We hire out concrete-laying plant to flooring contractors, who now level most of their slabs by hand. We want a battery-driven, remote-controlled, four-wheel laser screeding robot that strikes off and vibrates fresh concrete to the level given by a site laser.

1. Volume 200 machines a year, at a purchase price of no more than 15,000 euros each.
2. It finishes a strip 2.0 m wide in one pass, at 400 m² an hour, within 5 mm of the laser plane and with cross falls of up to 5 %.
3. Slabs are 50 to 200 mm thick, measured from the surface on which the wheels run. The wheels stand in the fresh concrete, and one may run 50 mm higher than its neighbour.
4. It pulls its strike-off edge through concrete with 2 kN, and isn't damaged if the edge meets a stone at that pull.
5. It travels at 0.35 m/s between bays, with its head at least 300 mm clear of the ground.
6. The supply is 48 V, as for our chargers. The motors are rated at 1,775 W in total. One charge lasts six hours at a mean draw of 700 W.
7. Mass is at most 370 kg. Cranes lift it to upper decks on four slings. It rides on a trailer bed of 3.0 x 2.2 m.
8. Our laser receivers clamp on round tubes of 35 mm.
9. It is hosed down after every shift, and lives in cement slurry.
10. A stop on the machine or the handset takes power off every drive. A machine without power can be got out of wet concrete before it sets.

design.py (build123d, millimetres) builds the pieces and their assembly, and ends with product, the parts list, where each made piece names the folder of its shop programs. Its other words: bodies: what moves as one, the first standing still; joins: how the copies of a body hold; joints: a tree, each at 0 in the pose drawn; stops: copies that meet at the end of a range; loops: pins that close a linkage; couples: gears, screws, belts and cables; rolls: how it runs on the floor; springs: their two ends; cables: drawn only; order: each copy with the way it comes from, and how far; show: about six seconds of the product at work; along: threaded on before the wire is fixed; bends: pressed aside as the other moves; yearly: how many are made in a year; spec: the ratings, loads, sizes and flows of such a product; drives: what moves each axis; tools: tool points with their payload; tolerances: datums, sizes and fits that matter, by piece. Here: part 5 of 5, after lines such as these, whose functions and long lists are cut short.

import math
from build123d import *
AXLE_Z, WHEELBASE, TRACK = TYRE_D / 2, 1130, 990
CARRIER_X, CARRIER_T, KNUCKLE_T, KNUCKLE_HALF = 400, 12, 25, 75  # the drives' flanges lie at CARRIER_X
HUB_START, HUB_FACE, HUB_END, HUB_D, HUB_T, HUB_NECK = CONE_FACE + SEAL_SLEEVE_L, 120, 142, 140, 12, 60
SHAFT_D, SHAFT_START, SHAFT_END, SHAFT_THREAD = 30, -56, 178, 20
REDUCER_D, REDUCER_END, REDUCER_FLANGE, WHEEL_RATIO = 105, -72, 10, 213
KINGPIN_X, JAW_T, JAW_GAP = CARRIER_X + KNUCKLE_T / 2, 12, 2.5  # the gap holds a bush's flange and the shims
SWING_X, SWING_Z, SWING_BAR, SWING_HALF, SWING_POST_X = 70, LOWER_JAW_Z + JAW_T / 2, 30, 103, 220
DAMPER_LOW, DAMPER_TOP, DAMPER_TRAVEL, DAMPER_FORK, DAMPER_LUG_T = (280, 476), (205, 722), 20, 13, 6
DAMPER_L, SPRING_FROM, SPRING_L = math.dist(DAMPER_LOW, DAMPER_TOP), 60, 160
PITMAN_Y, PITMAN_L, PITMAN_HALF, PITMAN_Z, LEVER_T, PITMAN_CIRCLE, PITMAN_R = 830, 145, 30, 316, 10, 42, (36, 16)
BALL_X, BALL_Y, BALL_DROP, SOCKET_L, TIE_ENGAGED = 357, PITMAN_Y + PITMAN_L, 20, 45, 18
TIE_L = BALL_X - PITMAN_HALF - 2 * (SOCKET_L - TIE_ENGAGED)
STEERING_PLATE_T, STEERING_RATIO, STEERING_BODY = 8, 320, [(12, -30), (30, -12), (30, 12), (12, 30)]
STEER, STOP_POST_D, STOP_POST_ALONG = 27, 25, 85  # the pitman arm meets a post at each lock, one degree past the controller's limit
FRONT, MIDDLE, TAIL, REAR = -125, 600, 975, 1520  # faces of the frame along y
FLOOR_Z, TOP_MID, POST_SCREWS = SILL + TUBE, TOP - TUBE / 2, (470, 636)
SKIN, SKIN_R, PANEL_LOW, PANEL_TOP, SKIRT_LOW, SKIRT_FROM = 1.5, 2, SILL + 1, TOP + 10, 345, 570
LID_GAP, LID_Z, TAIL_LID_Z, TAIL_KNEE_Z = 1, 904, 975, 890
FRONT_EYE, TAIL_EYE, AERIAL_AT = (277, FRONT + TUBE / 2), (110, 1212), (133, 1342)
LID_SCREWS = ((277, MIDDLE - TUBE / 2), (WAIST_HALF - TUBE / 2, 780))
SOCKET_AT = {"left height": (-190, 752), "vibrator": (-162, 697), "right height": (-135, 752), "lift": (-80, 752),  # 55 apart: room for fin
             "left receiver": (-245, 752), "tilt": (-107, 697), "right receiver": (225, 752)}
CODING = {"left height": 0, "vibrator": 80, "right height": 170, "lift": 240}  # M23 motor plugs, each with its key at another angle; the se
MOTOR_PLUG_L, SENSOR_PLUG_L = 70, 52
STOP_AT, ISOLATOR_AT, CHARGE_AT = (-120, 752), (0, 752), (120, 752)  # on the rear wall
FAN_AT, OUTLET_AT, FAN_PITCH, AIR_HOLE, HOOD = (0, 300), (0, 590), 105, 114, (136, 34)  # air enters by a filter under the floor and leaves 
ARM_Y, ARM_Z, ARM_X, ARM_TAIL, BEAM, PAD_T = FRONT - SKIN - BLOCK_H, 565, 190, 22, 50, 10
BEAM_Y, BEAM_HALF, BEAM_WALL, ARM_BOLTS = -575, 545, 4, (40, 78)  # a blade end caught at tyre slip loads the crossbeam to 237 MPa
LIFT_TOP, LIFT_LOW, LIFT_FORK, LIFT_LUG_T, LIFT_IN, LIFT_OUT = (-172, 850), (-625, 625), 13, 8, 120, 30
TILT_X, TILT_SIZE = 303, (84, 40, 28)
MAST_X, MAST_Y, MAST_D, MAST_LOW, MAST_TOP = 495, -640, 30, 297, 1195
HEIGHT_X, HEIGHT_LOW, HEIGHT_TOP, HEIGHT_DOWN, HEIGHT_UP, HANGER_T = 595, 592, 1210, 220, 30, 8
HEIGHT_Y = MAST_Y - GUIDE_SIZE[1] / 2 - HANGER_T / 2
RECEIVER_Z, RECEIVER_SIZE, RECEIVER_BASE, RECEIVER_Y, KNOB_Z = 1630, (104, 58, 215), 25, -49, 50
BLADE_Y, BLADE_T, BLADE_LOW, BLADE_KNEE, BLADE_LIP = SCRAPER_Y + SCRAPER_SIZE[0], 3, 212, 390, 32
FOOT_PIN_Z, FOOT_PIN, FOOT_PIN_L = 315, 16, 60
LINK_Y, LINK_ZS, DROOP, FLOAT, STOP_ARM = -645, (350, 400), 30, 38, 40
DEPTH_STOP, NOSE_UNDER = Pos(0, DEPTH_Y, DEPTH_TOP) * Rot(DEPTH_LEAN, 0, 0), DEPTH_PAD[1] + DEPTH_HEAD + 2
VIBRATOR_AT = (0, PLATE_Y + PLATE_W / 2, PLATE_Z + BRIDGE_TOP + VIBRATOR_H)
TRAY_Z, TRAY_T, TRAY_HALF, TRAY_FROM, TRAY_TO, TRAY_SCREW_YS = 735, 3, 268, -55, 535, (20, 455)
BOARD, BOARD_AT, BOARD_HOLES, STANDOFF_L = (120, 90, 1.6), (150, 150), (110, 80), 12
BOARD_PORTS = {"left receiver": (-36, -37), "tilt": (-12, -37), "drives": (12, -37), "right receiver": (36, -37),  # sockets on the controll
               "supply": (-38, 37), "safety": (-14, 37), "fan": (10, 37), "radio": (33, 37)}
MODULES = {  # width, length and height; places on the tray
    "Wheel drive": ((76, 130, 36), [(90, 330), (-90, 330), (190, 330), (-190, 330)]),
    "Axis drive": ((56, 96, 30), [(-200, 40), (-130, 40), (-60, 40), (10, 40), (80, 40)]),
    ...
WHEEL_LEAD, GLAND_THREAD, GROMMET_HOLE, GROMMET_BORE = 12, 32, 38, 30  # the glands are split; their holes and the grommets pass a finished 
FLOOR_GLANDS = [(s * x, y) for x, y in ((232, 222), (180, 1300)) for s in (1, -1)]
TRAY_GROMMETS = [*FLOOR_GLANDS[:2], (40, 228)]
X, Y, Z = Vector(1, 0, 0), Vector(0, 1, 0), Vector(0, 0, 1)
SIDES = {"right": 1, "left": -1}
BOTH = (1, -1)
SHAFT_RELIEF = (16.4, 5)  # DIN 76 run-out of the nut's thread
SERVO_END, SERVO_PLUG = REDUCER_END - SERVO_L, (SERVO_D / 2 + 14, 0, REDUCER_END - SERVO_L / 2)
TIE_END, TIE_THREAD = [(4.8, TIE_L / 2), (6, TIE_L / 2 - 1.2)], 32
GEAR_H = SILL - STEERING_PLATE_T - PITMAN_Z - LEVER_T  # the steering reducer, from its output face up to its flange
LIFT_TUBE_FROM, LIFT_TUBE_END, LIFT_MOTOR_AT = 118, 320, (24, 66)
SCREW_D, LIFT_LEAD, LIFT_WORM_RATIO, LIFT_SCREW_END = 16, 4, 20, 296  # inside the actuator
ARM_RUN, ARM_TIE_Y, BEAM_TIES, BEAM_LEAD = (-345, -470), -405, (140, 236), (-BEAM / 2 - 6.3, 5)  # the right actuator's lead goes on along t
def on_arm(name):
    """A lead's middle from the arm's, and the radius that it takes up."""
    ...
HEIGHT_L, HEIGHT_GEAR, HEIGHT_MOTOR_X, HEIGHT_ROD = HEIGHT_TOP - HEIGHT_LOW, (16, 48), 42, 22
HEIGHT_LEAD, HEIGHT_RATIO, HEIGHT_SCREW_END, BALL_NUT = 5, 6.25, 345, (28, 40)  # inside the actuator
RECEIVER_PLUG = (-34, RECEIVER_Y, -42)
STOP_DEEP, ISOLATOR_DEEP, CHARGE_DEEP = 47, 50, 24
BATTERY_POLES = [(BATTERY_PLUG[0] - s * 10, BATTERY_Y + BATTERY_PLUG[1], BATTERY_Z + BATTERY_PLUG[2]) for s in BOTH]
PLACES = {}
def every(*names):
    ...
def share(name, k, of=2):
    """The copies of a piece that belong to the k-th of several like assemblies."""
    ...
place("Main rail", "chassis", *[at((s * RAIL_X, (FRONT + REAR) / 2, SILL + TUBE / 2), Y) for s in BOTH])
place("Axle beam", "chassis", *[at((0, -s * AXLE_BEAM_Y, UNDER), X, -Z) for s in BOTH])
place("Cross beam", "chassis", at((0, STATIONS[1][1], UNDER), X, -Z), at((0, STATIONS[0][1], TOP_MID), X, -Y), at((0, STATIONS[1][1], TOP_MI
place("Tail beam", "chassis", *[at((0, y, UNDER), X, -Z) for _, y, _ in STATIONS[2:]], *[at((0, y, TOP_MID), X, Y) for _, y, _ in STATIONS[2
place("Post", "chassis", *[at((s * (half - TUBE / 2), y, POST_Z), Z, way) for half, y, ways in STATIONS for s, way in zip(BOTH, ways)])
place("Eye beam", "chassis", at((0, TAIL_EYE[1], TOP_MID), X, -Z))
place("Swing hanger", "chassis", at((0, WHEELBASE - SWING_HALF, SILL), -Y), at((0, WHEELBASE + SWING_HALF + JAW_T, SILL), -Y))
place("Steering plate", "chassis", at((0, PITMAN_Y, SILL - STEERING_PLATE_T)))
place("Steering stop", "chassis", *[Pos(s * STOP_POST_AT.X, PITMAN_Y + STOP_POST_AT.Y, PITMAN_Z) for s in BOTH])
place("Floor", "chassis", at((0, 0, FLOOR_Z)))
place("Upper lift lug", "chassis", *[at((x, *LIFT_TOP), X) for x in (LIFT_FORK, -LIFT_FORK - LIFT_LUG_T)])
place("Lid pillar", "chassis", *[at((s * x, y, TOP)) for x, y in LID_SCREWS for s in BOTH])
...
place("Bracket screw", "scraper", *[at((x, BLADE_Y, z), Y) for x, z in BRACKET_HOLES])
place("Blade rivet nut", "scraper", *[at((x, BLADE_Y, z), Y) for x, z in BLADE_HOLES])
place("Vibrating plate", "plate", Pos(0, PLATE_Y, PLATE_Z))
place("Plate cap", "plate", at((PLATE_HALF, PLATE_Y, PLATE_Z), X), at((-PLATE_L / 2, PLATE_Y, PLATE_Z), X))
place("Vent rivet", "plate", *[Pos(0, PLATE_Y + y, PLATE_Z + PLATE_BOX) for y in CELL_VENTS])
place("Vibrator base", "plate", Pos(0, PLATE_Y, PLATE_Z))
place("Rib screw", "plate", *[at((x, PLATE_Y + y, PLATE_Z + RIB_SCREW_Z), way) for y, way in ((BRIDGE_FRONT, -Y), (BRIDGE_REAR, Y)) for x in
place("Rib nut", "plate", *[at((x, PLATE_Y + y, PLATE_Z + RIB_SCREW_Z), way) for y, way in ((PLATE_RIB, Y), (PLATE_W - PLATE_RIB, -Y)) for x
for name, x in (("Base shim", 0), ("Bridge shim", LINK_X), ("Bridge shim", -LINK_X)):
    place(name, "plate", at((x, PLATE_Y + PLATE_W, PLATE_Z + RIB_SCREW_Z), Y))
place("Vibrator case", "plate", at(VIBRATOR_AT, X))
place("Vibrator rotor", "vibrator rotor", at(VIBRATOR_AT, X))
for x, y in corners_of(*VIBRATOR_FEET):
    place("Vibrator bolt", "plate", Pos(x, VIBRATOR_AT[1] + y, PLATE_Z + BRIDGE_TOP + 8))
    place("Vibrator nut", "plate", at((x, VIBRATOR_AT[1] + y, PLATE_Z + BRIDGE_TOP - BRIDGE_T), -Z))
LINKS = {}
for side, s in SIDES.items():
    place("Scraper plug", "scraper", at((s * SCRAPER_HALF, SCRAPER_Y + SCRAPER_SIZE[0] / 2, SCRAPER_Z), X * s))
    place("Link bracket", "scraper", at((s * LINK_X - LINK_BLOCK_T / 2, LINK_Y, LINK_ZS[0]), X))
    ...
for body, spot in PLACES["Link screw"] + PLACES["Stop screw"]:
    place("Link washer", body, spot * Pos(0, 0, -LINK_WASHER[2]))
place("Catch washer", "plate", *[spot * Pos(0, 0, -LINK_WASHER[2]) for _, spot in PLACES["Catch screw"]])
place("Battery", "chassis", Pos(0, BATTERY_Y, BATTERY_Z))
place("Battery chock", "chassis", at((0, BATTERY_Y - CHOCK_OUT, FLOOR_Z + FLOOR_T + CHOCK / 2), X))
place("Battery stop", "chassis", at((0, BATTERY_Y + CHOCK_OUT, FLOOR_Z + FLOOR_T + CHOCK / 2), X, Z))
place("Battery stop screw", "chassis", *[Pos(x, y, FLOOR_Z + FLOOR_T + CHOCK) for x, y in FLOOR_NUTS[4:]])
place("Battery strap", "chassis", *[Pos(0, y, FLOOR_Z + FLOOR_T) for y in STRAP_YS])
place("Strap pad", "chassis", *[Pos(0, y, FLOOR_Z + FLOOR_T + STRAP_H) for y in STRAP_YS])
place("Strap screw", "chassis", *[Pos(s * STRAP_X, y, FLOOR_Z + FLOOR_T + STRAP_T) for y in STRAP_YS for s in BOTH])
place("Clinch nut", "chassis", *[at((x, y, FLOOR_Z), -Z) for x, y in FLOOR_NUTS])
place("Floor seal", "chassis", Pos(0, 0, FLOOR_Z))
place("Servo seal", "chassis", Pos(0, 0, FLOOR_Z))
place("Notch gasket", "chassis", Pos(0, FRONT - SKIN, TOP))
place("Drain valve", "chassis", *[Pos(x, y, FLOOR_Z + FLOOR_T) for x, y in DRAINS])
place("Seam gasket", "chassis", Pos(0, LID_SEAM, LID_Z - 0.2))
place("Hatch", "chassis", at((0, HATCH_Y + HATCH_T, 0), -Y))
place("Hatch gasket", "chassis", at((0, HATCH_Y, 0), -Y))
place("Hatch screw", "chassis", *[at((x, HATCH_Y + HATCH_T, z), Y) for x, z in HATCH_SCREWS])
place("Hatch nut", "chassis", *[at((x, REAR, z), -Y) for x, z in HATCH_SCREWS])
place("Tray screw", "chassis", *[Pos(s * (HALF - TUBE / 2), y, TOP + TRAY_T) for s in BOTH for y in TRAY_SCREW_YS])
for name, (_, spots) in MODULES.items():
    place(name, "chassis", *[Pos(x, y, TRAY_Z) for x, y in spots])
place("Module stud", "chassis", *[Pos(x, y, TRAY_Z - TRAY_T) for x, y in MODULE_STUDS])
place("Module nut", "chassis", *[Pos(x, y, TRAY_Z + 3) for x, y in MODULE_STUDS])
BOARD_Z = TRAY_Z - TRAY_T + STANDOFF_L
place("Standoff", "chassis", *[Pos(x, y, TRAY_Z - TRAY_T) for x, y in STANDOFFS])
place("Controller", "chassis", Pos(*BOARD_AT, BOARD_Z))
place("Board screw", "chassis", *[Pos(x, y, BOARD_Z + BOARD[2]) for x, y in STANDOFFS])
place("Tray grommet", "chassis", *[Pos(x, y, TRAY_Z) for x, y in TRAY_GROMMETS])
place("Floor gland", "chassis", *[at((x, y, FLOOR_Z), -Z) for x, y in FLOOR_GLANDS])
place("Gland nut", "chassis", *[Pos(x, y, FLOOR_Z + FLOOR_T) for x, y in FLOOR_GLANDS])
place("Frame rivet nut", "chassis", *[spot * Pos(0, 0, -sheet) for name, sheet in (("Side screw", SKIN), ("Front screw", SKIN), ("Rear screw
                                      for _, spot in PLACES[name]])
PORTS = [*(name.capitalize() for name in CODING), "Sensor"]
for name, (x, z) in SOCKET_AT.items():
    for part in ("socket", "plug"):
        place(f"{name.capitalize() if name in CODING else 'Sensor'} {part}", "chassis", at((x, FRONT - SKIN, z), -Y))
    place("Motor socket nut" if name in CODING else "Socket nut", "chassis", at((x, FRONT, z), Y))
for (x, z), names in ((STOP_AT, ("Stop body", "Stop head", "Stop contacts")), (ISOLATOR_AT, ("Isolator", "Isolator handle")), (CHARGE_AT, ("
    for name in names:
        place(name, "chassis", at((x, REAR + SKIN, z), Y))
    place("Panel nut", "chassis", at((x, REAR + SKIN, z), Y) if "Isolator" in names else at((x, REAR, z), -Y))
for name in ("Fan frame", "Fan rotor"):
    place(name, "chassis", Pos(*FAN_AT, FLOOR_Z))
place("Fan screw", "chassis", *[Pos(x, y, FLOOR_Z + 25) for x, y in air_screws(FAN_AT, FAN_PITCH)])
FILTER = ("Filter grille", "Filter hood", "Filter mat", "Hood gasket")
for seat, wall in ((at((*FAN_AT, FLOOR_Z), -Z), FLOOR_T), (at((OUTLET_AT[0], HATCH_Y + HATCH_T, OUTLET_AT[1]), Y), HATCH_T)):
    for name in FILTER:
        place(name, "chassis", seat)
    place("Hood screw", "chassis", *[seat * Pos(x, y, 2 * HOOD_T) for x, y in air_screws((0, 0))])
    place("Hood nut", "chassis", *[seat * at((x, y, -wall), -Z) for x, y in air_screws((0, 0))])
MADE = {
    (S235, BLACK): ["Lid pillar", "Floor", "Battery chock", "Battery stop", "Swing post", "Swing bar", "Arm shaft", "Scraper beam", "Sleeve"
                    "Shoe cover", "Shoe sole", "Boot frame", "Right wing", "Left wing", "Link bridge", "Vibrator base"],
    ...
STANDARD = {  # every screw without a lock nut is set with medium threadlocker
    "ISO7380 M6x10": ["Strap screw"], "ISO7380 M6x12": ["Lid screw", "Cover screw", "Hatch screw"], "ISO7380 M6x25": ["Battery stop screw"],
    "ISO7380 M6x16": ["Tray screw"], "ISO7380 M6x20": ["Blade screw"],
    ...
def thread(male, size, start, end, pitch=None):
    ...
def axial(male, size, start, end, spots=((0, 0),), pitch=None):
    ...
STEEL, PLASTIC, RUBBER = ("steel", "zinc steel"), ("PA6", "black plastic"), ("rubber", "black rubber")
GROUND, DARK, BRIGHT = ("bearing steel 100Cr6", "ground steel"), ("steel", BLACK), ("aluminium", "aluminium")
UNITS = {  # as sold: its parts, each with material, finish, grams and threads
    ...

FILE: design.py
    "swivelling eye bolt M12 with clamped foot 30, 500 kg pulled at any slant, stainless": {"Eye bolt": ("stainless steel", "stainless steel", 200, axial(True, 12, 0, -20.5))},
    "bonded sealing washer M12 x 30, stainless ring with NBR lip": {"Eye seal": ("stainless steel and NBR", "stainless steel", 4)},
    "bonded sealing washer M6 x 11, stainless ring with NBR lip": {"Lid screw seal": ("stainless steel and NBR", "stainless steel", 0.4)},
    "lithium iron phosphate battery 48 V 90 Ah, with protection board, thermistors, 125 A fuse, handles, skids and keyed 120 A socket": {"Battery": ("steel case", "#2c4f8c paint", 41000)},
    "servo drive 48 V, 10 A, 25 A peak, CAN, with brake output": {"Wheel drive": ("aluminium", "#30353a paint", 420)},
    "servo drive 48 V, 5 A, 12 A peak, CAN, with brake output": {"Axis drive": ("aluminium", "#30353a paint", 210)},
    "fused distribution block, two poles, 125 A, ten ways": {"Bus block": ("PA6 and brass", "grey plastic", 320)},
    "DC-DC converter 48 V to 24 V, 100 W, fused input": {"Converter": (*BRIGHT, 380)},
    "DC contactor 100 A with precharge and mirror contact, coil 24 V 4 W with varistor": {"Contactor": (*PLASTIC, 430)},
    "safety relay 24 V 2 W, two channels, cross-fault detection, monitored reset and feedback loop": {"Safety relay": ("PA6", "yellow plastic", 190)},
    "fuse holder with fuse 80 A, 80 V": {"Fuse": (*PLASTIC, 120)},
    "remote control receiver 24 V, 433 MHz, 200 m, CAN, with two stop relays and a start relay": {"Radio": ("ABS", "grey plastic", 150)},
    "gyroscope and level unit 24 V, CAN": {"Gyroscope": ("aluminium", "#b0281e paint", 80)},
    "puck aerial 433 MHz, stud M12 x 1": {"Aerial": (*PLASTIC, 45, axial(True, 12, 0, -14, pitch=1))},
    "lock nut M12 x 1": {"Aerial nut": ("brass", "nickel", 2, axial(False, 12, 0, 3, pitch=1))},
    "lock nut M16 x 1.5": {"Socket nut": ("brass", "nickel", 4, axial(False, 16, 0, 4, pitch=1.5))},
    "lock nut M32 x 1.5": {"Gland nut": ("brass", "nickel", 14, axial(False, GLAND_THREAD, 0, 5, pitch=1.5))},
    "split cable gland M32 x 1.5 for leads with plugs, insert for 11 to 13, IP67": {"Floor gland": (*PLASTIC, 30, axial(True, GLAND_THREAD, 0, -11, pitch=1.5))},
    "lock nut M22 x 1.5": {"Panel nut": ("PA6", "grey plastic", 4, axial(False, 22, 0, 5, pitch=1.5))},
    "lock nut M25 x 1.5": {"Motor socket nut": ("brass", "nickel", 8, axial(False, 25, 0, 4, pitch=1.5))},
    **{f"M23 hybrid panel socket, 4 pins 30 A and 12 pins 3 A, coded {angle} degrees, IP67": {
        f"{name.capitalize()} socket": ("brass", "nickel", 60, axial(True, 25, 0, -14, pitch=1.5) + axial(True, 23, 4, 18, pitch=1))} for name, angle in CODING.items()},
    **{f"M23 hybrid cable plug, 4 pins 30 A and 12 pins 3 A, coded {angle} degrees, for leads of 7 to 14, IP67": {
        f"{name.capitalize()} plug": ("zinc", "black plastic", 110, axial(False, 23, 7, 18, pitch=1))} for name, angle in CODING.items()},
    "M12 panel socket, A-coded, 5 pins 4 A, 60 V, thread M16 x 1.5, IP67": {"Sensor socket": ("brass", "nickel", 18, axial(True, 16, 0, -12, pitch=1.5) + axial(True, 12, 4, 14, pitch=1))},
    "cable plug M12 A, 5 pins, 60 V, 4 A, for leads of 6 to 8, IP67": {"Sensor plug": (*PLASTIC, 25, axial(False, 12, 5, 14, pitch=1))},
    "push-in cable grommet 38 / 30 for 3 mm sheet": {"Tray grommet": (*RUBBER, 2)},
    "latching mushroom stop button, 22 mm, 2 NC, IP66": {
        "Stop body": ("PA6", "yellow plastic", 14, axial(True, 22, -0.5, -13, pitch=1.5)), "Stop head": ("PA6", "red plastic", 14), "Stop contacts": ("PA6", "grey plastic", 28)},
    "battery isolator switch 60 V 125 A, panel hole 22, with handle, IP66 from the front": {
        "Isolator": (*PLASTIC, 220, axial(True, 22, 8, 0, pitch=1.5) + axial(True, 8, 18, 8)), "Isolator handle": ("PA6", "red plastic", 18, axial(False, 8, 8, 20))},
    "charge socket 60 V 30 A, fused, with cap, IP67": {"Charge socket": (*PLASTIC, 50, axial(True, 22, 0, -13, pitch=1.5))},
    "cabinet fan 120 mm, 24 V 4 W, IP55, with a plug at its frame": {"Fan frame": (*PLASTIC, 101), "Fan rotor": ("PBT", "dark grey plastic", 70)},
}
PIECES = {name: {"folder": name.lower().replace(" ", "_"), "material": material, "finish": finish} for (material, finish), names in MADE.items() for name in names}
PIECES |= {name: {"bought": size} for size, names in STANDARD.items() for name in names}
PIECES |= {name: {"bought": unit, **dict(zip(("material", "finish", "grams", "threads"), facts))} for unit, parts in UNITS.items() for name, facts in parts.items()}
for name in ("Tray grommet", "Arm tie", "Beam tie"):
    PIECES[name]["flexible"] = True
PIECES["Tie rod"]["threads"] = [thread(True, 12, (0, 0, s * TIE_L / 2), (0, 0, s * (TIE_L / 2 - TIE_THREAD))) for s in BOTH]
for name in ("Rib screw", "Guide screw", "Cover screw"):
    PIECES[name]["finish"] = "zinc steel"
PIECES["Swing pin"]["folder"] = PIECES["Kingpin"]["folder"]
PIECES["Wheel shaft"]["threads"] = axial(True, SHAFT_THREAD, SHAFT_END, HUB_END - 2 + SHAFT_RELIEF[1])

BODIES = {"chassis": []}

for name, spots in PLACES.items():
    for copy, (body, _) in zip(every(name), spots):
        BODIES.setdefault(body, []).append(copy)


# ---------------------------------------------------------------- joins
def each_to(kind, name, *others):
    """Joins the copies of a piece, in even shares, to those of other pieces."""
    return [[copy, host, kind] for other in others for k, host in enumerate(every(other)) for copy in share(name, k, len(PLACES[other]))]


def welds(name, other, *pairs):
    return [[f"{name}-{a}", f"{other}-{b}", "weld"] for a, b in pairs]


FOUR = [(1, 1), (1, 2), (2, 1), (2, 2)]
RIVETED = [*(host for k in (1, 2) for host in [f"Side rail-{k}"] * 3 + [f"Waist rail-{k}"] * 2 + [f"Post-{k}", f"Post-{k + 2}"] * 2 + [f"Tail rail-{k}"] * 2 + [f"Post-{k + 4}", f"Post-{k + 6}"] * 2),
           *["Cross beam-2"] * 2, *["Post-1", "Post-2"] * 2, *["Tail beam-4"] * 2, *["Post-7", "Post-8"] * 2, *["Side rail-1"] * 2, *["Side rail-2"] * 2]  # under the side, front, rear and tray screws
BEDDED = {"Front": ["Post-1", "Post-2", "Cross beam-2", *every("Pivot pad")], "Rear": ["Post-7", "Post-8", "Tail beam-4"]}  # panels go on the frame over a film of sealant
for k, side in enumerate(("Right", "Left"), 1):
    BEDDED[f"{side} side"] = [f"Post-{k}", f"Post-{k + 2}", f"Side rail-{k}", f"Waist rail-{k}", "Cross beam-2", "Cross beam-3", f"Post-{k + 4}"]
    BEDDED[f"{side} tail"] = [f"Post-{k + 4}", f"Post-{k + 6}", f"Tail rail-{k}", "Tail beam-3", "Tail beam-4", f"{side} damper well-1", f"{side} side panel-1"]
JOINS = [  # welds are MAG fillets; those of the tail lid, soffits, wells and plate caps are TIG, and run unbroken
    *welds("Main rail", "Axle beam", *FOUR), *welds("Main rail", "Cross beam", (1, 1), (2, 1)), *welds("Main rail", "Tail beam", *FOUR), *welds("Main rail", "Swing hanger", *FOUR),
    *each_to("weld", "Main rail", "Steering plate", "Floor"), *each_to("weld", "Battery chock", "Floor"), *each_to("weld", "Steering stop", "Steering plate"),
    *welds("Carrier", "Axle beam", *FOUR),
    *welds("Post", "Axle beam", (1, 1), (2, 1)), *welds("Post", "Cross beam", (3, 1), (4, 1), (1, 2), (2, 2), (3, 3), (4, 3)),
    *welds("Post", "Tail beam", (5, 1), (6, 1), (7, 2), (8, 2), (5, 3), (6, 3), (7, 4), (8, 4)),
    *welds("Side rail", "Cross beam", (1, 2), (2, 2), (1, 3), (2, 3)), *welds("Waist rail", "Cross beam", (1, 3), (2, 3)), *welds("Waist rail", "Tail beam", (1, 3), (2, 3)),
    *welds("Tail rail", "Tail beam", (1, 3), (2, 3), (1, 4), (2, 4)), *each_to("weld", "Tail rail", "Eye beam"), *each_to("weld", "Tail eye pillar", "Eye beam"),
    *welds("Pivot pad", "Post", (1, 1), (2, 2)), *welds("Pivot pad", "Axle beam", (1, 1), (2, 1)), *welds("Upper lift lug", "Cross beam", (1, 2), (2, 2)),
    *[[block, host, "weld"] for block, host in zip(every("Eye block"), every("Front eye pillar", "Tail eye pillar"))],
    *welds("Front eye pillar", "Cross beam", (1, 2), (2, 2)), *welds("Lid pillar", "Cross beam", (1, 3), (2, 3)), *welds("Lid pillar", "Waist rail", (3, 1), (4, 2)),
    *each_to("weld", "Upper damper lug", "Tail rail"), *each_to("weld", "Lid cheek", "Tail lid"), *each_to("weld", "Gutter", "Tail lid"),
    *[[f"{side.capitalize()} damper well-1", host, "weld"] for k, side in enumerate(SIDES, 1) for host in (f"Post-{k + 4}", f"Tail rail-{k}", "Floor-1")],
    *welds("Weld nut", "Upper damper lug", (1, 2), (2, 4)), ["Soffit-1", "Right side panel-1", "weld"], ["Soffit-2", "Left side panel-1", "weld"],
    *each_to("weld", "Swing bar", "Swing plate"), *each_to("weld", "Swing post", "Swing plate", "Swing jaw"), *each_to("weld", "Lower damper lug", "Swing jaw"), *each_to("weld", "Steering arm", "Knuckle"),
    *each_to("weld", "Arm", "Arm shaft", "Arm flange"), *[join for name in ("Beam flange", "Guide pad", "Lower lift lug") for join in each_to("weld", name, "Crossbeam")],
    *each_to("weld", "Sleeve", "Scraper beam"), *each_to("weld", "Blade rib", "Blade"), *each_to("weld", "Plate cap", "Vibrating plate"), *each_to("crimp", "Vent rivet", "Vibrating plate"),
    *[join for name in ("Inner bearing cup", "Outer bearing cup", "Hub seal") for join in each_to("press", name, "Bearing housing")],
    *each_to("press", "Inner bearing cone", "Wheel shaft"), *each_to("press", "Outer bearing cone", "Wheel shaft"), *each_to("press", "Wheel stud", "Hub"),
    *[[f"Swing bush-{k + 1}", f"Swing hanger-{2 - k % 2}", "press"] for k in range(4)],
    *[[bush, f"{host}-{k + 1}", "press"] for k in range(2) for name, hosts in (("Kingpin bush", ("Swing jaw", "Swing plate")), ("Guide bush", ("Guide block", "Guide collar")), ("Wiper", ("Guide block", "Guide collar")))
      for bush, host in zip(share(name, k), hosts)],
    *each_to("press", "Guide tube", "Guide block", "Guide collar"), *each_to("press", "Hanger dowel", "Mast clamp"), *each_to("press", "Shoe bush", "Pin shoe"),
    *[[bush, host, "press"] for bush, host in zip(every("Lift bush", "Height bush"), [*every("Upper lift lug", "Lower lift lug"), "Actuator foot-1", "Hanger-1", "Actuator foot-2", "Hanger-2"])],
    *each_to("press", "Link bush", "Link"), *each_to("clamp", "Mast clamp", "Mast"),
    *each_to("press", "Arm plug", "Crossbeam"), *each_to("press", "Scraper plug", "Scraper beam"), *each_to("press", "Staff plug", "Staff"),
    *each_to("press", "Clinch nut", "Floor"), *each_to("press", "Standoff", "Tray"), *each_to("snap", "Tray grommet", "Tray"), *each_to("press", "Module stud", "Tray"),
    *[[piece, host, "crimp"] for piece, host in zip(every("Frame rivet nut"), RIVETED)], *each_to("crimp", "Blade rivet nut", "Scraper beam"), *each_to("crimp", "Tilt rivet nut", "Crossbeam"),
    ["Arm tie-1", "Arm-2", "tie"], *each_to("tie", "Beam tie", "Crossbeam"), *each_to("glue", "Strap pad", "Battery strap"),
    *[[clip, pin, "snap"] for clip, pin in zip(every("Lift clip", "Height clip"), every("Lift pin", "Height pin"))], ["Well plug-1", "Right damper well-1", "snap"], ["Well plug-2", "Left damper well-1", "snap"],
    *each_to("glue", "Cheek gasket", "Lid cheek"), *each_to("glue", "Hood gasket", "Filter grille"), *each_to("press", "Hatch nut", "Rear panel"), *each_to("press", "Rib nut", "Vibrating plate"),
    *[[f"{seal}-1", f"{host}-1", "glue"] for seal, host in (("Floor seal", "Floor"), ("Servo seal", "Floor"), ("Servo seal", "Steering stator"), ("Hatch gasket", "Hatch"), ("Seam gasket", "Gutter"),
                                                            ("Front lid gasket", "Front lid"), ("Tail lid gasket", "Lid cheek"), ("Notch seal", "Front panel"),
                                                            ("Right well seal", "Right damper well"), ("Left well seal", "Left damper well"))],
    *[[f"{side.capitalize()} well seal-1", host, "glue"] for k, side in enumerate(SIDES, 1) for host in (f"Tail rail-{k}", f"{side.capitalize()} tail panel-1")],
    ["Notch seal-1", "Cross beam-2", "glue"], ["Notch gasket-1", "Cross beam-2", "glue"], *each_to("snap", "Drain valve", "Floor"),
    *[[f"{panel} panel-1", member, "glue"] for panel, members in BEDDED.items() for member in members],
    *[["Slot shoe-1", lid, "glue"] for lid in ("Shoe sole-1", "Shoe cover-1", "Scraper beam-1")],  # screwed over a film of sealant
]


# ---------------------------------------------------------------- joints and drives
def joint(name, kind, on, moves, point, axis, span=None, **more):
    return {"name": name, "type": kind, "on": on, "moves": moves, "at": list(point), "axis": list(axis), **({"range": list(span)} if span else {}), **more}


def loop(first, second, point, axis, **more):
    return {"between": [first, second], "at": list(point), "axis": list(axis), **more}


def geared(follows, driver, ratio, *between):
    return {"follows": follows, "drive": driver, "ratio": ratio, "between": list(between), "unit": True}


def drive(name, fixed, moving, rated, peak, speed, brake=True):
    return {"joint": name, "by": [fixed, moving], "rated": rated, "peak": peak, "speed": speed, "brake": brake}


JOINTS = [joint("steering", "hinge", "chassis", "pitman", (0, PITMAN_Y, PITMAN_Z), Z, (-STEER, STEER)),
          joint("steering rotor", "hinge", "chassis", "steering rotor", (0, PITMAN_Y, PITMAN_Z), Z),
          joint("arm", "hinge", "chassis", "arm", (0, ARM_Y, ARM_Z), -X),
          joint("lift swing", "hinge", "chassis", "lift actuator", (0, *LIFT_TOP), -X),
          joint("lift", "slide", "lift actuator", "lift rod", (0, *LIFT_LOW), -Plane(LIFT).z_dir, (-LIFT_OUT, LIFT_IN)),
          joint("lift screw", "hinge", "lift actuator", "lift screw", (LIFT * Pos(0, 0, LIFT_MOTOR_AT[1])).position, Plane(LIFT).z_dir),
          joint("lift rotor", "hinge", "lift actuator", "lift rotor", (LIFT * Pos(LIFT_MOTOR_AT[0], 0, LIFT_MOTOR_AT[1])).position, X)]
LOOPS = [loop("lift rod", "arm", (0, *LIFT_LOW), X)]
COUPLES = [geared("steering rotor", "steering", STEERING_RATIO, "Steering reducer input-1", "Steering reducer output-1"),
           geared("lift screw", "lift", 360 / LIFT_LEAD, "Lift screw-1", "Lift rod-1"), geared("lift rotor", "lift screw", LIFT_WORM_RATIO, "Lift rotor-1", "Lift screw-1")]
DRIVES = [drive("steering", "Steering stator-1", "Steering rotor-1", 120, 240, 45),  # 0.48 N m x 320 x 0.8
          drive("lift", "Lift gearbox-1", "Lift rotor-1", 4000, 6000, 10),  # 0.48 N m x 20 x 2 pi / 4 mm x 0.27; its brake is the self-locking screw
          drive("vibrator", "Vibrator case-1", "Vibrator rotor-1", 0.24, 0.6, 18000, False)]
SPRINGS, STOPS = [], [{"joint": "steering", "at": -s * STEER, "between": ["Pitman arm-1", f"Steering stop-{k}"]} for k, s in enumerate(BOTH, 1)]
for k, (side, s) in enumerate(SIDES.items(), 1):
    strut = PLACES["Damper body"][k - 1][1]
    JOINTS += [joint(f"{side} swing", "hinge", "chassis", f"{side} swing arm", (s * SWING_X, WHEELBASE, SWING_Z), Y * -s),
               joint(f"{side} kingpin", "hinge", f"{side} swing arm", f"{side} knuckle", (s * KINGPIN_X, WHEELBASE, AXLE_Z), Z),
               joint(f"{side} tie rod", "ball", "pitman", f"{side} tie rod", (s * PITMAN_HALF, BALL_Y, BALL_Z), Z),
               joint(f"{side} damper eye", "hinge", f"{side} swing arm", f"{side} damper", strut.position, Y),
               joint(f"{side} suspension", "slide", f"{side} damper", f"{side} damper rod", strut.position, -Plane(strut).z_dir, (-DAMPER_TRAVEL, DAMPER_TRAVEL)),
               joint(f"{side} height", "slide", "arm", f"{side} mast", (s * MAST_X, MAST_Y, ARM_Z), Z, (-HEIGHT_DOWN, HEIGHT_UP))]
    LOOPS += [loop(f"{side} tie rod", f"{side} knuckle", (s * BALL_X, BALL_Y, BALL_Z), Z, type="ball"), loop(f"{side} damper rod", "chassis", (s * DAMPER_TOP[0], WHEELBASE, DAMPER_TOP[1]), Y)]
    SPRINGS.append({"copy": f"Damper spring-{k}", "from": [f"{side} damper", list((strut * Pos(0, 0, SPRING_FROM)).position)],
                    "to": [f"{side} damper rod", list((strut * Pos(0, 0, SPRING_FROM + SPRING_L)).position)]})
    STOPS += [{"joint": f"{side} suspension", "at": u * DAMPER_TRAVEL, "between": [f"Damper rod-{k}", f"Damper body-{k}"]} for u in BOTH]
    JOINTS += [joint(f"{side} height {part}", "hinge", "arm", f"{side} height {part}", (s * x, HEIGHT_Y, HEIGHT_LOW + 30), Z) for part, x in (("screw", HEIGHT_X), ("rotor", HEIGHT_X + HEIGHT_MOTOR_X))]
    COUPLES += [geared(f"{side} height screw", f"{side} height", -360 / HEIGHT_LEAD, f"Height screw-{k}", f"Height rod-{k}"),
                geared(f"{side} height rotor", f"{side} height screw", -HEIGHT_RATIO, f"Height rotor-{k}", f"Height screw-{k}")]
    DRIVES.append(drive(f"{side} height", f"Height motor-{k}", f"Height rotor-{k}", 1500, 2200, 40))  # 0.32 N m x 6.25 x 2 pi / 5 mm x 0.6
for k, (corner, (s, y, fixed)) in enumerate(WHEELS.items(), 1):
    JOINTS += [joint(f"{corner} {part}", "hinge", fixed, f"{corner} {part}", (s * TRACK / 2, y, AXLE_Z), -X) for part in ("wheel", "rotor")]
    COUPLES.append(geared(f"{corner} rotor", f"{corner} wheel", -WHEEL_RATIO, f"Reducer input-{k}", f"Reducer output-{k}"))
    DRIVES.append(drive(f"{corner} wheel", f"Servo stator-{k}", f"Servo rotor-{k}", 244, 410, 56))  # 1.43 N m x 213 x 0.8, 678 N at the tyre; 0.35 m/s, and 0.39 m/s at half torque
JOINTS += [joint("cross slope", "hinge", "left mast", "scraper", (-MAST_X, MAST_Y, FOOT_PIN_Z), Y),
           joint("foot slide", "slide", "scraper", "slide blocks", (MAST_X, MAST_Y, FOOT_PIN_Z), X),
           joint("float", "hinge", "scraper", "right lower link", LINKS["right lower link"][0], -X, (0, FLOAT), holds_by="load"),  # the concrete carries the plate; lifted, it rests on the depth pads
           joint("plate", "hinge", "right lower link", "plate", LINKS["right lower link"][1], -X),
           joint("vibrator", "hinge", "plate", "vibrator rotor", VIBRATOR_AT, X)]
LOOPS.append(loop("slide blocks", "right mast", (MAST_X, MAST_Y, FOOT_PIN_Z), Y))
for link, (root, tip) in list(LINKS.items())[1:]:
    JOINTS.append(joint(link, "hinge", "plate", link, tip, -X))
    LOOPS.append(loop(link, "scraper", root, X))
STOPS += [{"joint": "float", "at": 0, "between": ["Link foot-1", "Depth pad-1"]}, {"joint": "float", "at": FLOAT, "between": ["Link-1", "Stop screw-1"]}]


# ---------------------------------------------------------------- cables
# 48 V: battery, 90 Ah, 37 A at full power and 80 A peak, on 16 mm2 from its keyed socket through the 80 A fuse, the isolator and two contactors in series to the bus block.
#   Each of the nine drives has a fused way of the bus block and a two-core lead (wheels 2.5 mm2, axes 1.5 mm2). The charge socket's plus joins behind the fuse, its minus at the bus block.
# 24 V: converter, 4 A, fed ahead of the contactors. It supplies the controller, and through it the radio, gyroscope, tilt sensor, receivers, fan, safety relay and contactor coils.
# Wheel drives 1 to 4 (10 A, 25 A peak): rear right, rear left, front right, front left servo; one 12 mm hybrid lead each for motor (3 x 1.5 mm2), brake and encoder.
# Axis drives 1 to 5 (5 A, 12 A peak): left height, vibrator, right height and lift through the coded M23 sockets in the front wall, then steering; hybrid leads likewise.
#   The actuators' end switches reach their drives' limit inputs in the same leads. Height, lift and steering have multi-turn absolute encoders, and need no homing.
# The body's CAN runs from the controller through the gyroscope and every drive in turn, and is terminated in the last; the radio has a socket on it.
#   Its two leads end at the controller in latching Micro-Fit 3.0 plugs, the head's three in JST XH plugs: neither kind fits the other's sockets.
# The head's CAN is a second bus, for the tilt sensor and both receivers. Each has a socket with its own 24 V, limited to 2 A and cut by a self-resetting fuse: a crushed lead ends
#   automatic levelling, and the machine still lifts its head and drives out. With no power at all, the lift has a hand drive, and each wheel's brake a release lever for towing.
# Stop: each of the safety relay's two channels runs through one NC contact of the button and one stop relay of the radio; a short between them trips it. Each of its outputs feeds one contactor's coil.
#   Either contactor takes the 48 V off every drive, and the spring brakes close. The mirror contacts lie in the reset loop with the handset's start key, so a welded contactor bars a restart.
#   The controller reads the relay's state and can drop it, but no channel passes over the board.
def lead(diameter, *way, bend=3.5, finish="black rubber"):
    """A cable through corners, rounded to bend x its diameter where there is room; a name among them is the body that carries what follows."""
    body, corners = "chassis", []
    for item in way:
        if isinstance(item, str):
            body = item
        else:
            corners.append((body, Vector(item)))
    runs = [b - a for (_, a), (_, b) in zip(corners, corners[1:])]
    through = [(*corners[0], runs[0])]
    for k, ((body, corner), before, after) in enumerate(zip(corners[1:], runs, runs[1:])):
        room = min(before.length * (0.5 if k else 1), after.length * (0.5 if k < len(runs) - 2 else 1))
        cut = min(bend * diameter * math.tan(math.radians(before.get_angle(after)) / 2), room)
        through += [(body, corner + run.normalized() * (cut * s), run) for run, s in ((before, -1), (after, 1))]
    through.append((*corners[-1], runs[-1]))
    apart = [point for point, onward in zip(through, through[1:]) if (onward[1] - point[1]).length > 0.5] + through[-1:]
    return {"d": diameter, "finish": finish, "through": [[body, [round(v, 2) for v in spot], [round(v, 4) for v in run.normalized()]] for body, spot, run in apart]}


def port(name, end, across=0, k=0):
    """A plug on a module's front (-1) or rear (1) row."""
    (_, length, height), spots = MODULES[name]
    return spots[k][0] + across, spots[k][1] + end * (length / 2 - 10), TRAY_Z + height


def pad(name):
    return BOARD_AT[0] + BOARD_PORTS[name][0], BOARD_AT[1] + BOARD_PORTS[name][1], BOARD_Z + BOARD[2]


def over(spot, level):
    return spot[0], spot[1], level


def patch(diameter, start, end, level, **more):
    """A lead from one upright plug to another."""
    return lead(diameter, start, over(start, level), over(end, level), end, **more)


def from_rear_wall(diameter, start, end, level, **more):
    turn = (start[0], start[1] - 60, start[2])
    return lead(diameter, start, turn, over(turn, level), over(end, level), end, **more)


RED, CAN, WALL = {"finish": "red rubber"}, {"finish": "#5b3a8c plastic"}, REAR + SKIN
PLUS, MINUS = BATTERY_POLES
CABLES = [patch(8, PLUS, port("Fuse", -1), 872, **RED), patch(8, MINUS, port("Bus block", 1, 70), 833)]
CABLES += [from_rear_wall(8, (ISOLATOR_AT[0] + across, WALL - ISOLATOR_DEEP, ISOLATOR_AT[1]), end, 852, **RED) for across, end in ((-14, port("Fuse", 1, 5)), (14, port("Contactor", 1, 16)))]
CABLES += [patch(8, port("Contactor", -1), port("Contactor", 1, 0, 1), 828, **RED), patch(8, port("Contactor", -1, 0, 1), port("Bus block", 1, 15), 828, **RED),
           patch(5, port("Contactor", 1), port("Converter", 1, 10), 815, **RED),
           patch(5, port("Bus block", 1, 52), port("Converter", -1, -20), 790), patch(5, port("Converter", -1, 20), pad("supply"), 795),
           *(from_rear_wall(7, (CHARGE_AT[0] + across, WALL - CHARGE_DEEP, CHARGE_AT[1]), end, 861, **more)
             for across, end, more in ((-5, port("Fuse", 1, -6), RED), (5, port("Bus block", 1, -74), {}))),
           from_rear_wall(6, (STOP_AT[0], WALL - STOP_DEEP, STOP_AT[1]), port("Safety relay", 1, -10), 880), patch(6, port("Radio", -1, -18), port("Safety relay", 1, 10), 812),
           patch(5, pad("safety"), port("Safety relay", -1, 12), 856), *(patch(5, port("Safety relay", -1, -12 * k), port("Contactor", -1, 18, k), 842 - 24 * k) for k in range(2)),
           lead(4, (TRAY_GROMMETS[2][0], FAN_AT[1] - 55, FLOOR_Z + 15), (*TRAY_GROMMETS[2], FLOOR_Z + 15), (*TRAY_GROMMETS[2], 800), over(pad("fan"), 800), pad("fan")), patch(6, pad("radio"), port("Radio", -1), 820)]
CABLES += [patch(7, port("Bus block", 1, across), port("Wheel drive", -1, 0, k), level) for k, (across, level) in enumerate(((34, 808), (-5, 800), (-24, 850), (-50, 800)))]
CABLES += [patch(6, port("Bus block", -1, 32 * k - 64), port("Axis drive", 1, 0, k), 792 + 8 * (k % 2)) for k in range(5)]
CHAIN = [("Gyroscope", 1, 0), *(("Axis drive", 1, k) for k in (4, 3, 2, 1, 0)), *(("Wheel drive", 1, k) for k in (3, 1, 0, 2))]
CAN_PORTS = [pad("drives"), *(port(name, end, s * (16 if name == "Wheel drive" else -14), k) for name, end, k in CHAIN for s in (-1, 1))]
CABLES += [patch(4, start, end, 786, **CAN) for start, end in zip(CAN_PORTS[::2], CAN_PORTS[1::2])]
CABLES.append(lead(8, start := port("Axis drive", -1, 0, 4), over(start, 869), (0, PITMAN_Y, 869), (0, PITMAN_Y, PITMAN_Z + LEVER_T + GEAR_H + 140)))
for k, (side, s) in enumerate(SIDES.items()):
    front, rear, aerial = port("Wheel drive", 1, s * 27, k + 2), port("Wheel drive", 1, 0, k), (s * AERIAL_AT[0], AERIAL_AT[1], TAIL_LID_Z - 14)
    plug_x, plug_y, front_way, rear_way = s * (CARRIER_X + SERVO_PLUG[2]), SERVO_PLUG[0], FLOOR_GLANDS[k], FLOOR_GLANDS[k + 2]
    CABLES += [lead(WHEEL_LEAD, front, over(front, 835), over(front_way, 835), over(front_way, AXLE_Z), (plug_x, plug_y + 60, AXLE_Z), (plug_x, plug_y, AXLE_Z), bend=5),
               lead(WHEEL_LEAD, rear, over(rear, 840), (rear_way[0] - s * 8, rear_way[1], 840), over(rear_way, 600), over(rear_way, 340), (rear_way[0], rear_way[1] + 130, 340),
                    f"{side} knuckle", (plug_x, rear_way[1] + 130, AXLE_Z), (plug_x, WHEELBASE + plug_y, AXLE_Z), bend=5),
               lead(3, aerial, over(aerial, 883), (s * 140, TAIL_EYE[1], 883), (s * 110, LID_SCREWS[1][1], 883), over(radio := port("Radio", 1, s * 14), 883), radio)]

INSIDE = {"left height": port("Axis drive", -1, 0, 0), "vibrator": port("Axis drive", -1, 0, 1), "right height": port("Axis drive", -1, 0, 2), "lift": port("Axis drive", -1, 0, 3),
          **{name: pad(name) for name in ("left receiver", "tilt", "right receiver")}}
for k, (name, end) in enumerate(INSIDE.items()):
    x, z = SOCKET_AT[name]
    turn, level = (x, FRONT + 62, z), 806 + 8 * k
    CABLES.append(lead(7, (x, FRONT - SKIN + 12, z), turn, over(turn, level), over(end, level), end))


def from_plug(name, out=60):
    (x, z), end = SOCKET_AT[name], FRONT - SKIN - (MOTOR_PLUG_L if name in CODING else SENSOR_PLUG_L)
    return (x, end, z), (x, end - out, z)

def along_arm(name):
    """From its plug in a loop that takes up the lift's stroke, then tied down on the left arm."""
    across, rise, _ = on_arm(name)
    return *from_plug(name), "arm", (SOCKET_AT[name][0] - 15, -285, 630), *((across - ARM_X, y, ARM_Z + rise) for y in ARM_RUN)


def to_actuator(s):
    """Round the front of a mast's guide, into its actuator's gearbox."""
    x, z = s * (HEIGHT_X + 28), HEIGHT_LOW + sum(HEIGHT_GEAR) / 2
    return (s * 440, -706, 622), (s * 510, -730, 618), (x, -745, z), (x, HEIGHT_Y - 23, z)


GLAND = (0, VIBRATOR_AT[1] + 52, VIBRATOR_AT[2] + 8)
CABLES += [
    lead(12, *along_arm("left height"), (-215, -545, 638), (-340, -622, 592), *to_actuator(-1), bend=8),
    lead(12, *along_arm("right height"), (-125, -535, 608), (-105, -595, 622), (-75, -640, 575), (-20, -618, 538), (45, -612, 536),
         *((x, BEAM_Y + BEAM_LEAD[0], ARM_Z + BEAM_LEAD[1]) for x in (100, 330)), *to_actuator(1), bend=8),
    lead(7, *along_arm("vibrator"), (-190, -545, 636), (-215, -640, 610), (-290, -690, 500), "plate", (-220, -690, 360), (-80, -670, 300), (0, -690, GLAND[2]), GLAND, bend=20),
    lead(6, *along_arm("tilt"), (-90, -505, 600), (0, -540, 598), (110, BEAM_Y + 11, ARM_Z + BEAM / 2 + 17), (TILT_X - TILT_SIZE[0] / 2 - 38, BEAM_Y + 11, ARM_Z + BEAM / 2 + 17), bend=12),
    lead(7, *from_plug("lift", 100), "lift actuator", (-120, -290, 800), (-120, -230, 810), (LIFT * Pos(10, -29, 70)).position, bend=6),
]
COILS = {"left": [(-580, -655, 1440), (-584, -604, 1370), (-460, -572, 1053), (-380, -497, 852), (-300, -330, 740)],  # how each receiver's lead hangs
         "right": [(402, -665, 1520), (393, -640, 1440), (321, -480, 1124), (300, -400, 860), (255, -330, 720)]}
for side, s in SIDES.items():
    x, y, z = Vector(s * MAST_X, MAST_Y, RECEIVER_Z) + Vector(RECEIVER_PLUG)
    hang = COILS[side]
    whole = lead(7, f"{side} mast", (x, y, z), (x - 48, y, z), *hang[:3], "chassis", *hang[3:], *from_plug(f"{side} receiver", 50)[::-1], bend=60)
    CABLES += [whole, {**whole, "d": 20, "through": whole["through"][3:-3]},
               lead(3, f"{side} mast", (x - 10, y - 18, RECEIVER_Z), (x - 10, y - 18, RECEIVER_Z - 130), finish="zinc steel")]


# ---------------------------------------------------------------- order of assembly
def put(names, way=None, travel=60, **more):
    return {"put": [names] if isinstance(names, str) else names, **({"from": list(way), "travel": travel} if way is not None else {}), **more}


def group(name, *steps):
    return {"group": name, "steps": list(steps)}


def driven(names, travel=40):
    """Screws, nuts and pins go in along their own axes: one step for those that point the same way."""
    ways = {}
    for copy in names:
        name, _, number = copy.rpartition("-")
        ways.setdefault(tuple(round(v, 4) for v in Plane(PLACES[name][int(number) - 1][1]).z_dir), []).append(copy)
    return [put(batch, way, travel) for way, batch in ways.items()]


def one(k, *names):
    return [f"{name}-{k + 1}" for name in names]


def wheel_drive(k, out, way_in):
    """Builds the k-th wheel's bearing unit, and mounts it with its reducer, servo and hub."""
    keys, from_below = share("Key", k, 4), [list(out * -110), [0, 0, -200]]
    return [group(f"shaft {k + 1}", put(one(k, "Wheel shaft")), put(one(k, "Inner bearing cone"), out, 200), put(one(k, "Bearing spacer"), out, 200), *driven(keys[:2], 20)),
            group(f"bearing unit {k + 1}", put(one(k, "Bearing housing")), put(one(k, "Inner bearing cup"), -out, 40), put(one(k, "Outer bearing cup"), out, 40), put(f"@shaft {k + 1}", -out, 210),
                  put(one(k, "Outer bearing cone"), out, 130), put(one(k, "Hub seal"), out, 110), put(one(k, "Seal sleeve"), out, 110), *driven(keys[2:], 20)),
            group(f"hub {k + 1}", put(one(k, "Hub")), put(share("Wheel stud", k, 4), -out, 70)),
            *way_in, put(one(k, "Reducer case", "Reducer output", "Reducer input"), -out, 60), put(share("Reducer screw", k, 4), path=from_below),
            put(one(k, "Servo stator", "Servo rotor", "Servo key", "Servo brake", "Servo encoder"), -out, 40), put(share("Servo screw", k, 4), path=from_below),
            put(f"@hub {k + 1}", out, 100), put(one(k, "Hub washer"), out, 40), put(one(k, "Hub nut"), out, 40)]


ORDER = [
    put("Main rail-1"), put([*every("Axle beam"), "Cross beam-1", "Tail beam-1", "Tail beam-2"], -Z), put("Main rail-2", Z), put([*every("Swing hanger", "Steering plate")], -Z), put(every("Steering stop"), -Z),
    put("Carrier-1", X), put("Carrier-2", -X), put(every("Post"), Z, 80), put(every("Pivot pad"), -Y), group("floor", put("Floor-1"), put(every("Battery chock"), Z), *driven(every("Clinch nut") + share("Hood nut", 0))), put("@floor", Z, 400),
    put(every("Right damper well", "Left damper well"), Z, 340),
    put(["Cross beam-2", "Cross beam-3", "Tail beam-3", "Tail beam-4"], Z), put(every("Side rail", "Waist rail", "Tail rail"), Z), put("Eye beam-1", Z),
    put(every("Upper damper lug"), -Z), *driven(every("Weld nut"), 20), put(every("Upper lift lug"), -Y), put(every("Front eye pillar", "Tail eye pillar", "Lid pillar"), Z), put(every("Eye block"), Z),
    *driven(every("Frame rivet nut"), 20), *driven(every("Swing bush"), 20), *driven(share("Lift bush", 0), 20), *driven(every("Floor gland")), *driven(every("Gland nut"), 20),
    *driven(every("Drain valve")),
]
for k, s in enumerate(BOTH):
    out = X * s
    ORDER += wheel_drive(k, out, [put(f"@bearing unit {k + 1}", -out, 200)])
    rear = wheel_drive(k + 2, out, [put(one(k, "Knuckle")), put(one(k, "Steering arm"), -Y), put(f"@bearing unit {k + 3}", -out, 200)])
    ORDER += [*rear[:3], group(f"knuckle {k + 1}", *rear[3:]),
              group(f"swing arm {k + 1}", put(one(k, "Swing plate")), put(one(k, "Swing bar"), -out), put(one(k, "Swing post"), Z), put(one(k, "Swing jaw"), Z), put(share("Lower damper lug", k), Z),
                    *driven(share("Kingpin bush", k), 20), put(f"@knuckle {k + 1}", out, 220), put(share("Kingpin shim", k), out), *driven(share("Kingpin", k)), *driven(share("Kingpin washer", k)),
                    *driven(share("Kingpin screw", k), 50)),
              put(f"@swing arm {k + 1}", out, 260), put(share("Swing shim", k), -Z), *driven(share("Swing pin", k)), *driven(share("Swing washer", k)), *driven(share("Swing screw", k), 50)]
ORDER += [group("steering gear", put(every("Steering reducer case", "Steering reducer output", "Steering reducer input")), put(every("Steering stator", "Steering rotor", "Steering key"), Z),
                *driven(every("Steering servo screw"), 130)), put("@steering gear", -Z, 160), *driven(every("Steering gear screw"), 90), put("Pitman arm-1", -Z, 30), *driven(every("Pitman screw"))]
for k, s in enumerate(BOTH):
    (inner, outer), (inner_stud, outer_stud), (inner_nut, outer_nut) = (share(name, k) for name in ("Ball socket", "Ball stud", "Jam nut"))
    ORDER += [group(f"tie rod {k + 1}", put(one(k, "Tie rod")), put(inner_nut, X * -s), put(outer_nut, X * s), put([inner, inner_stud], X * -s), put([outer, outer_stud], X * s)),
              put(f"@tie rod {k + 1}", -Z), *driven(share("Stud nut", k), 20)]
ORDER += [
    group("intake", put(one(0, *FILTER)), put(every("Fan frame", "Fan rotor"), Z), *driven(every("Fan screw"))), put("@intake", -Z, 120), *driven(share("Hood screw", 0)),
    *[group(f"strap {k + 1}", put(one(k, "Battery strap")), put(one(k, "Strap pad"), -Z, 260)) for k in range(2)], put("@strap 1", Z, 400), *driven(share("Strap screw", 0)),
    group("tray", put("Tray-1"), put(every("Standoff", "Module stud"), -Z, 20), put(every("Tray grommet"), Z, 20), put(every(*MODULES), Z), *driven(every("Module nut")),
          put("Controller-1", Z), *driven(every("Board screw"))),
    put("@tray", Z, 200), *driven(every("Tray screw")),
    group("front wall", put("Front panel-1"), *driven(every(*(f"{port} socket" for port in PORTS))), *driven(every("Socket nut", "Motor socket nut"))),
    put("Notch gasket-1", Z), put("@front wall", -Y, 100), *driven(every("Front screw")), put("Notch seal-1", in_place="poured"),
    group("rear wall", put("Rear panel-1"), put(every("Stop body", "Stop head", "Charge socket"), Y), put("Isolator-1", -Y), *driven(every("Panel nut")), put("Stop contacts-1", -Y), put("Isolator handle-1", Y),
          *driven(every("Hatch nut"), 20)), put("@rear wall", Y, 100), *driven(every("Rear screw")),
    *[put(one(k, "Damper body", "Damper rod", "Damper spring") + share("Damper sleeve", k), X * s, 120) for k, s in enumerate(BOTH)], *driven(every("Damper bolt")[::2], 200), *driven(every("Damper nut"), 200),
    *driven(every("Damper bolt")[1::2], 120), *driven(every("Well plug"), 20),
    *[group(f"{side} wall", put(f"{side.capitalize()} side panel-1"), put(one(k, "Soffit"), Z)) for k, side in enumerate(SIDES)],
    *[put(panel, path=[[5 * s, 0, 0], [0, 0, 520]]) for side, s in SIDES.items() for panel in (f"@{side} wall", f"{side.capitalize()} tail panel-1")], *driven(every("Side screw"), 20),
    *[put(f"{name} seal-1", in_place="poured") for name in ("Floor", "Servo", "Right well", "Left well")],
    put("Battery-1", Y, 620), put("@strap 2", Y, 180), *driven(share("Strap screw", 1)), put("Battery stop-1", Y, 100), *driven(every("Battery stop screw")),
    group("hatch", put("Hatch-1"), *driven(share("Hood nut", 1), 20), put("Hatch gasket-1", -Y), put(one(1, *FILTER), Y), *driven(share("Hood screw", 1))),
    put("@hatch", Y), *driven(every("Hatch screw")),
    group("arms", put("Arm shaft-1"), put("Arm-1", X, 120), put("Arm-2", -X, 120), put(every("Arm flange"), -Y),
          *[put(one(k, "Pillow block", "Pillow ring"), X * s) for k, s in enumerate(BOTH)], *driven(every("Ring set screw"))),
    put("@arms", -Y, 100), *driven(every("Block washer")), *driven(every("Block screw")),
    group("crossbeam", put("Crossbeam-1"), put(every("Beam flange"), Y), put(every("Guide pad", "Lower lift lug"), -Y), *driven(every("Arm plug", "Tilt rivet nut")), *driven(share("Lift bush", 1), 20),
          put("Tilt sensor-1", Z), *driven(every("Tilt screw"))),
    put("@crossbeam", -Y), *driven(every("Arm screw")), put(every("Lift gearbox", "Lift tube", "Lift rod", "Lift screw", "Lift rotor", "Hand drive plug"), (-Y + Z).normalized(), 120), *driven(every("Lift pin"), 60),
    put(every("Lift clip"), Z, 20),
]
for k, s in enumerate(BOTH):
    (low_bush, top_bush), (low_wiper, top_wiper), (foot_bush, hanger_bush) = (share(name, k) for name in ("Guide bush", "Wiper", "Height bush"))
    ORDER += [group(f"collar {k + 1}", put(one(k, "Guide collar")), put(top_bush, Z, 40), put(top_wiper, Z, 20)),
              group(f"guide {k + 1}", put(one(k, "Guide block")), put(low_bush, -Z, 40), put(low_wiper, -Z, 20), put(one(k, "Guide tube"), Z), put(f"@collar {k + 1}", Z),
                    *driven(share("Collar set screw", k))),
              group(f"actuator foot {k + 1}", put(one(k, "Actuator foot")), put(foot_bush, -Y, 20)), group(f"hanger {k + 1}", put(one(k, "Hanger")), put(hanger_bush, -Y, 20)),
              group(f"clamp {k + 1}", put(one(k, "Mast clamp")), *driven(share("Hanger dowel", k))),
              put(f"@guide {k + 1}", -Y), put(f"@actuator foot {k + 1}", -Y), *driven(share("Guide screw", k), 90), put(one(k, "Mast"), Z, 560),
              put(f"@clamp {k + 1}", Z, 160), *driven(one(k, "Pinch screw"), 60), put(f"@hanger {k + 1}", -Y), *driven(share("Hanger screw", k)),
              put(one(k, "Height housing", "Height motor", "Height rod", "Height screw", "Height rotor"), X * s), *driven(share("Height pin", k)), put(share("Height clip", k), X * s, 20),
              put(one(k, "Staff"), Z, 120), *driven(one(k, "Staff bolt"), 60), *driven(one(k, "Staff nut")),
              put(one(k, "Receiver base", "Receiver window", "Receiver display", "Receiver knob"), Z, 160), put(one(k, "Staff plug"), Z, 160), put(one(k, "Dust cap"), -Z)]
ORDER += [
    group("pin shoe", put("Pin shoe-1"), *driven(every("Shoe bush"), 20)), group("slot shoe", put("Slot shoe-1"), put("Slide block-1", Y, 20), put("Slide block-2", -Y, 20), *driven(every("Grease nipple"))),
    group("blade", put("Blade-1"), put(every("Blade rib"), -Y)),
    group("scraper", put("Scraper beam-1"), put(every("Sleeve"), Y), *driven(every("Scraper plug", "Blade rivet nut")),
          put(["@pin shoe", "@slot shoe", *every("Link bracket")], -Y), *driven(every("Bracket screw"), 70), put("@blade", Y), put(every("Right wing", "Left wing"), Y), *driven(every("Blade screw"))),
    group("boot", put("Boot frame-1"), put("Shoe boot-1", -Z, 40)), put("@boot", -Z, 90),
    put("@scraper", -Z, 140), *driven(every("Foot pin"), 70), *driven(every("Foot set screw")), put(every("Shoe cover"), -Y), *driven(every("Cover screw")),
    put("Shoe sole-1", -Z), *driven(every("Sole screw", "Boot screw"), 20),
    *[group(f"foot {k + 1}", put(one(k, "Link foot")), put(share("Buffer", k), -Z), *driven(one(k, "Catch washer"), 30), put(one(k, "Link bridge"), -Z),
            *driven(share("Buffer screw", k)), *driven(one(k, "Catch screw"), 60)) for k in range(2)],
    group("vibrator", put("Vibrator base-1"), put(every("Vibrator case", "Vibrator rotor", "Vibrator cover"), Z), *driven(every("Vibrator bolt")), *driven(every("Vibrator nut"))),
    group("plate", put("Vibrating plate-1"), put("Plate cap-1", X), put("Plate cap-2", -X), *driven(every("Rib nut", "Vent rivet"), 20), put(["@foot 1", "@foot 2", "@vibrator"], Z),
          put(every("Bridge shim", "Base shim"), -Z, 80), *driven(every("Rib screw"))),
    *[group(f"link {k + 1}", put(one(k, "Link")), *driven(share("Link bush", k, 4), 20)) for k in range(4)],
    *[put(one(k, "Depth screw", "Depth pad"), Plane(DEPTH_STOP).z_dir, 110) for k in range(2)], *driven(every("Depth nut"), 90),
    *driven(every("Link washer")[:8:2] + every("Link washer")[8:], 20), *[put(f"@link {k + 1}", X * s, 25) for k, s in enumerate((-1, 1, 1, -1))], *driven(every("Link screw")[::2], 30), *driven(every("Stop screw"), 30),
    put("@plate", -Y, 150), put(every("Link washer")[1:8:2], -Y), *driven(every("Link screw")[1::2], 30),
    *[put(one(k, "Rim", "Tyre"), X * s, 180) for k, (s, _, _) in enumerate(WHEELS.values())], *driven(every("Wheel nut"), 70), *driven(every(*(f"{port} plug" for port in PORTS))),
    put(every("Arm tie", "Beam tie"), in_place="tied"),
    group("tail lid", put("Tail lid-1"), put("Lid cheek-1", X), put("Lid cheek-2", -X), put("Gutter-1", -Z, 100), put("Seam gasket-1", path=[[0, 0, 1], [0, -40, 0]]), put("Tail lid gasket-1", -Z),
          put(every("Cheek gasket"), -Y, 30), *driven(every("Aerial")), *driven(every("Aerial nut"))),
    group("front lid", put("Front lid-1"), put("Front lid gasket-1", -Z)),
    put("@tail lid", Z, 170), put("@front lid", Z, 100), put(every("Eye seal", "Lid screw seal"), Z), *driven(every("Eye bolt", "Lid screw")),
]


def pose(left, right, plate, lift=0, **more):
    return {"left height": left, "right height": right, "float": plate, "lift": lift, **more}


product = {
    "name": "Four-wheel laser concrete screeding robot", "yearly": 200,
    "pieces": PIECES, "bodies": BODIES, "joins": JOINS, "joints": JOINTS, "loops": LOOPS, "couples": COUPLES, "stops": STOPS, "springs": SPRINGS, "drives": DRIVES, "cables": CABLES, "order": ORDER,
    "bends": [["Shoe boot-1", "Mast-1"]],
    "tolerances": {"together": [["Hanger", "Mast clamp"]]},
    "rolls": {"along": [0, 1, 0], "wheels": [[f"{corner} wheel", f"Tyre-{k}"] for k, corner in enumerate(WHEELS, 1)]},
    "tools": [{"on": "Blade-1", "at": [0, BLADE_Y, BLADE_LOW], "payload_kg": 0}],
    "show": [{"move": pose(-182, -182, 26), "seconds": 1.2},  # blade down to the laser plane, plate afloat
             {"move": pose(-182, -182, 26, roll=700, vibrator=3600), "seconds": 2, "steady": True},  # screeds, backing away
             {"move": pose(-165, -182, 26), "seconds": 0.5},  # trims the cross slope
             {"move": pose(0, 0, 0, lift=80), "seconds": 1.2},  # lifts the head
             {"move": pose(0, 0, 0, lift=80, steering=22), "seconds": 0.6},
             {"move": pose(0, 0, 0, steering=0, roll=0), "seconds": 1.2}],
    "spec": {"grams": 370000, "size": [2400, 2000, None], "volts": 48, "watts": 1775, "run_hours": 6,  # six hours at a mean draw of 700 W
             "loads": [{"on": "Blade-1", "newtons": 2000, "way": [0, -1, 0], "at": [0, BLADE_Y, BLADE_LOW]}]},
}
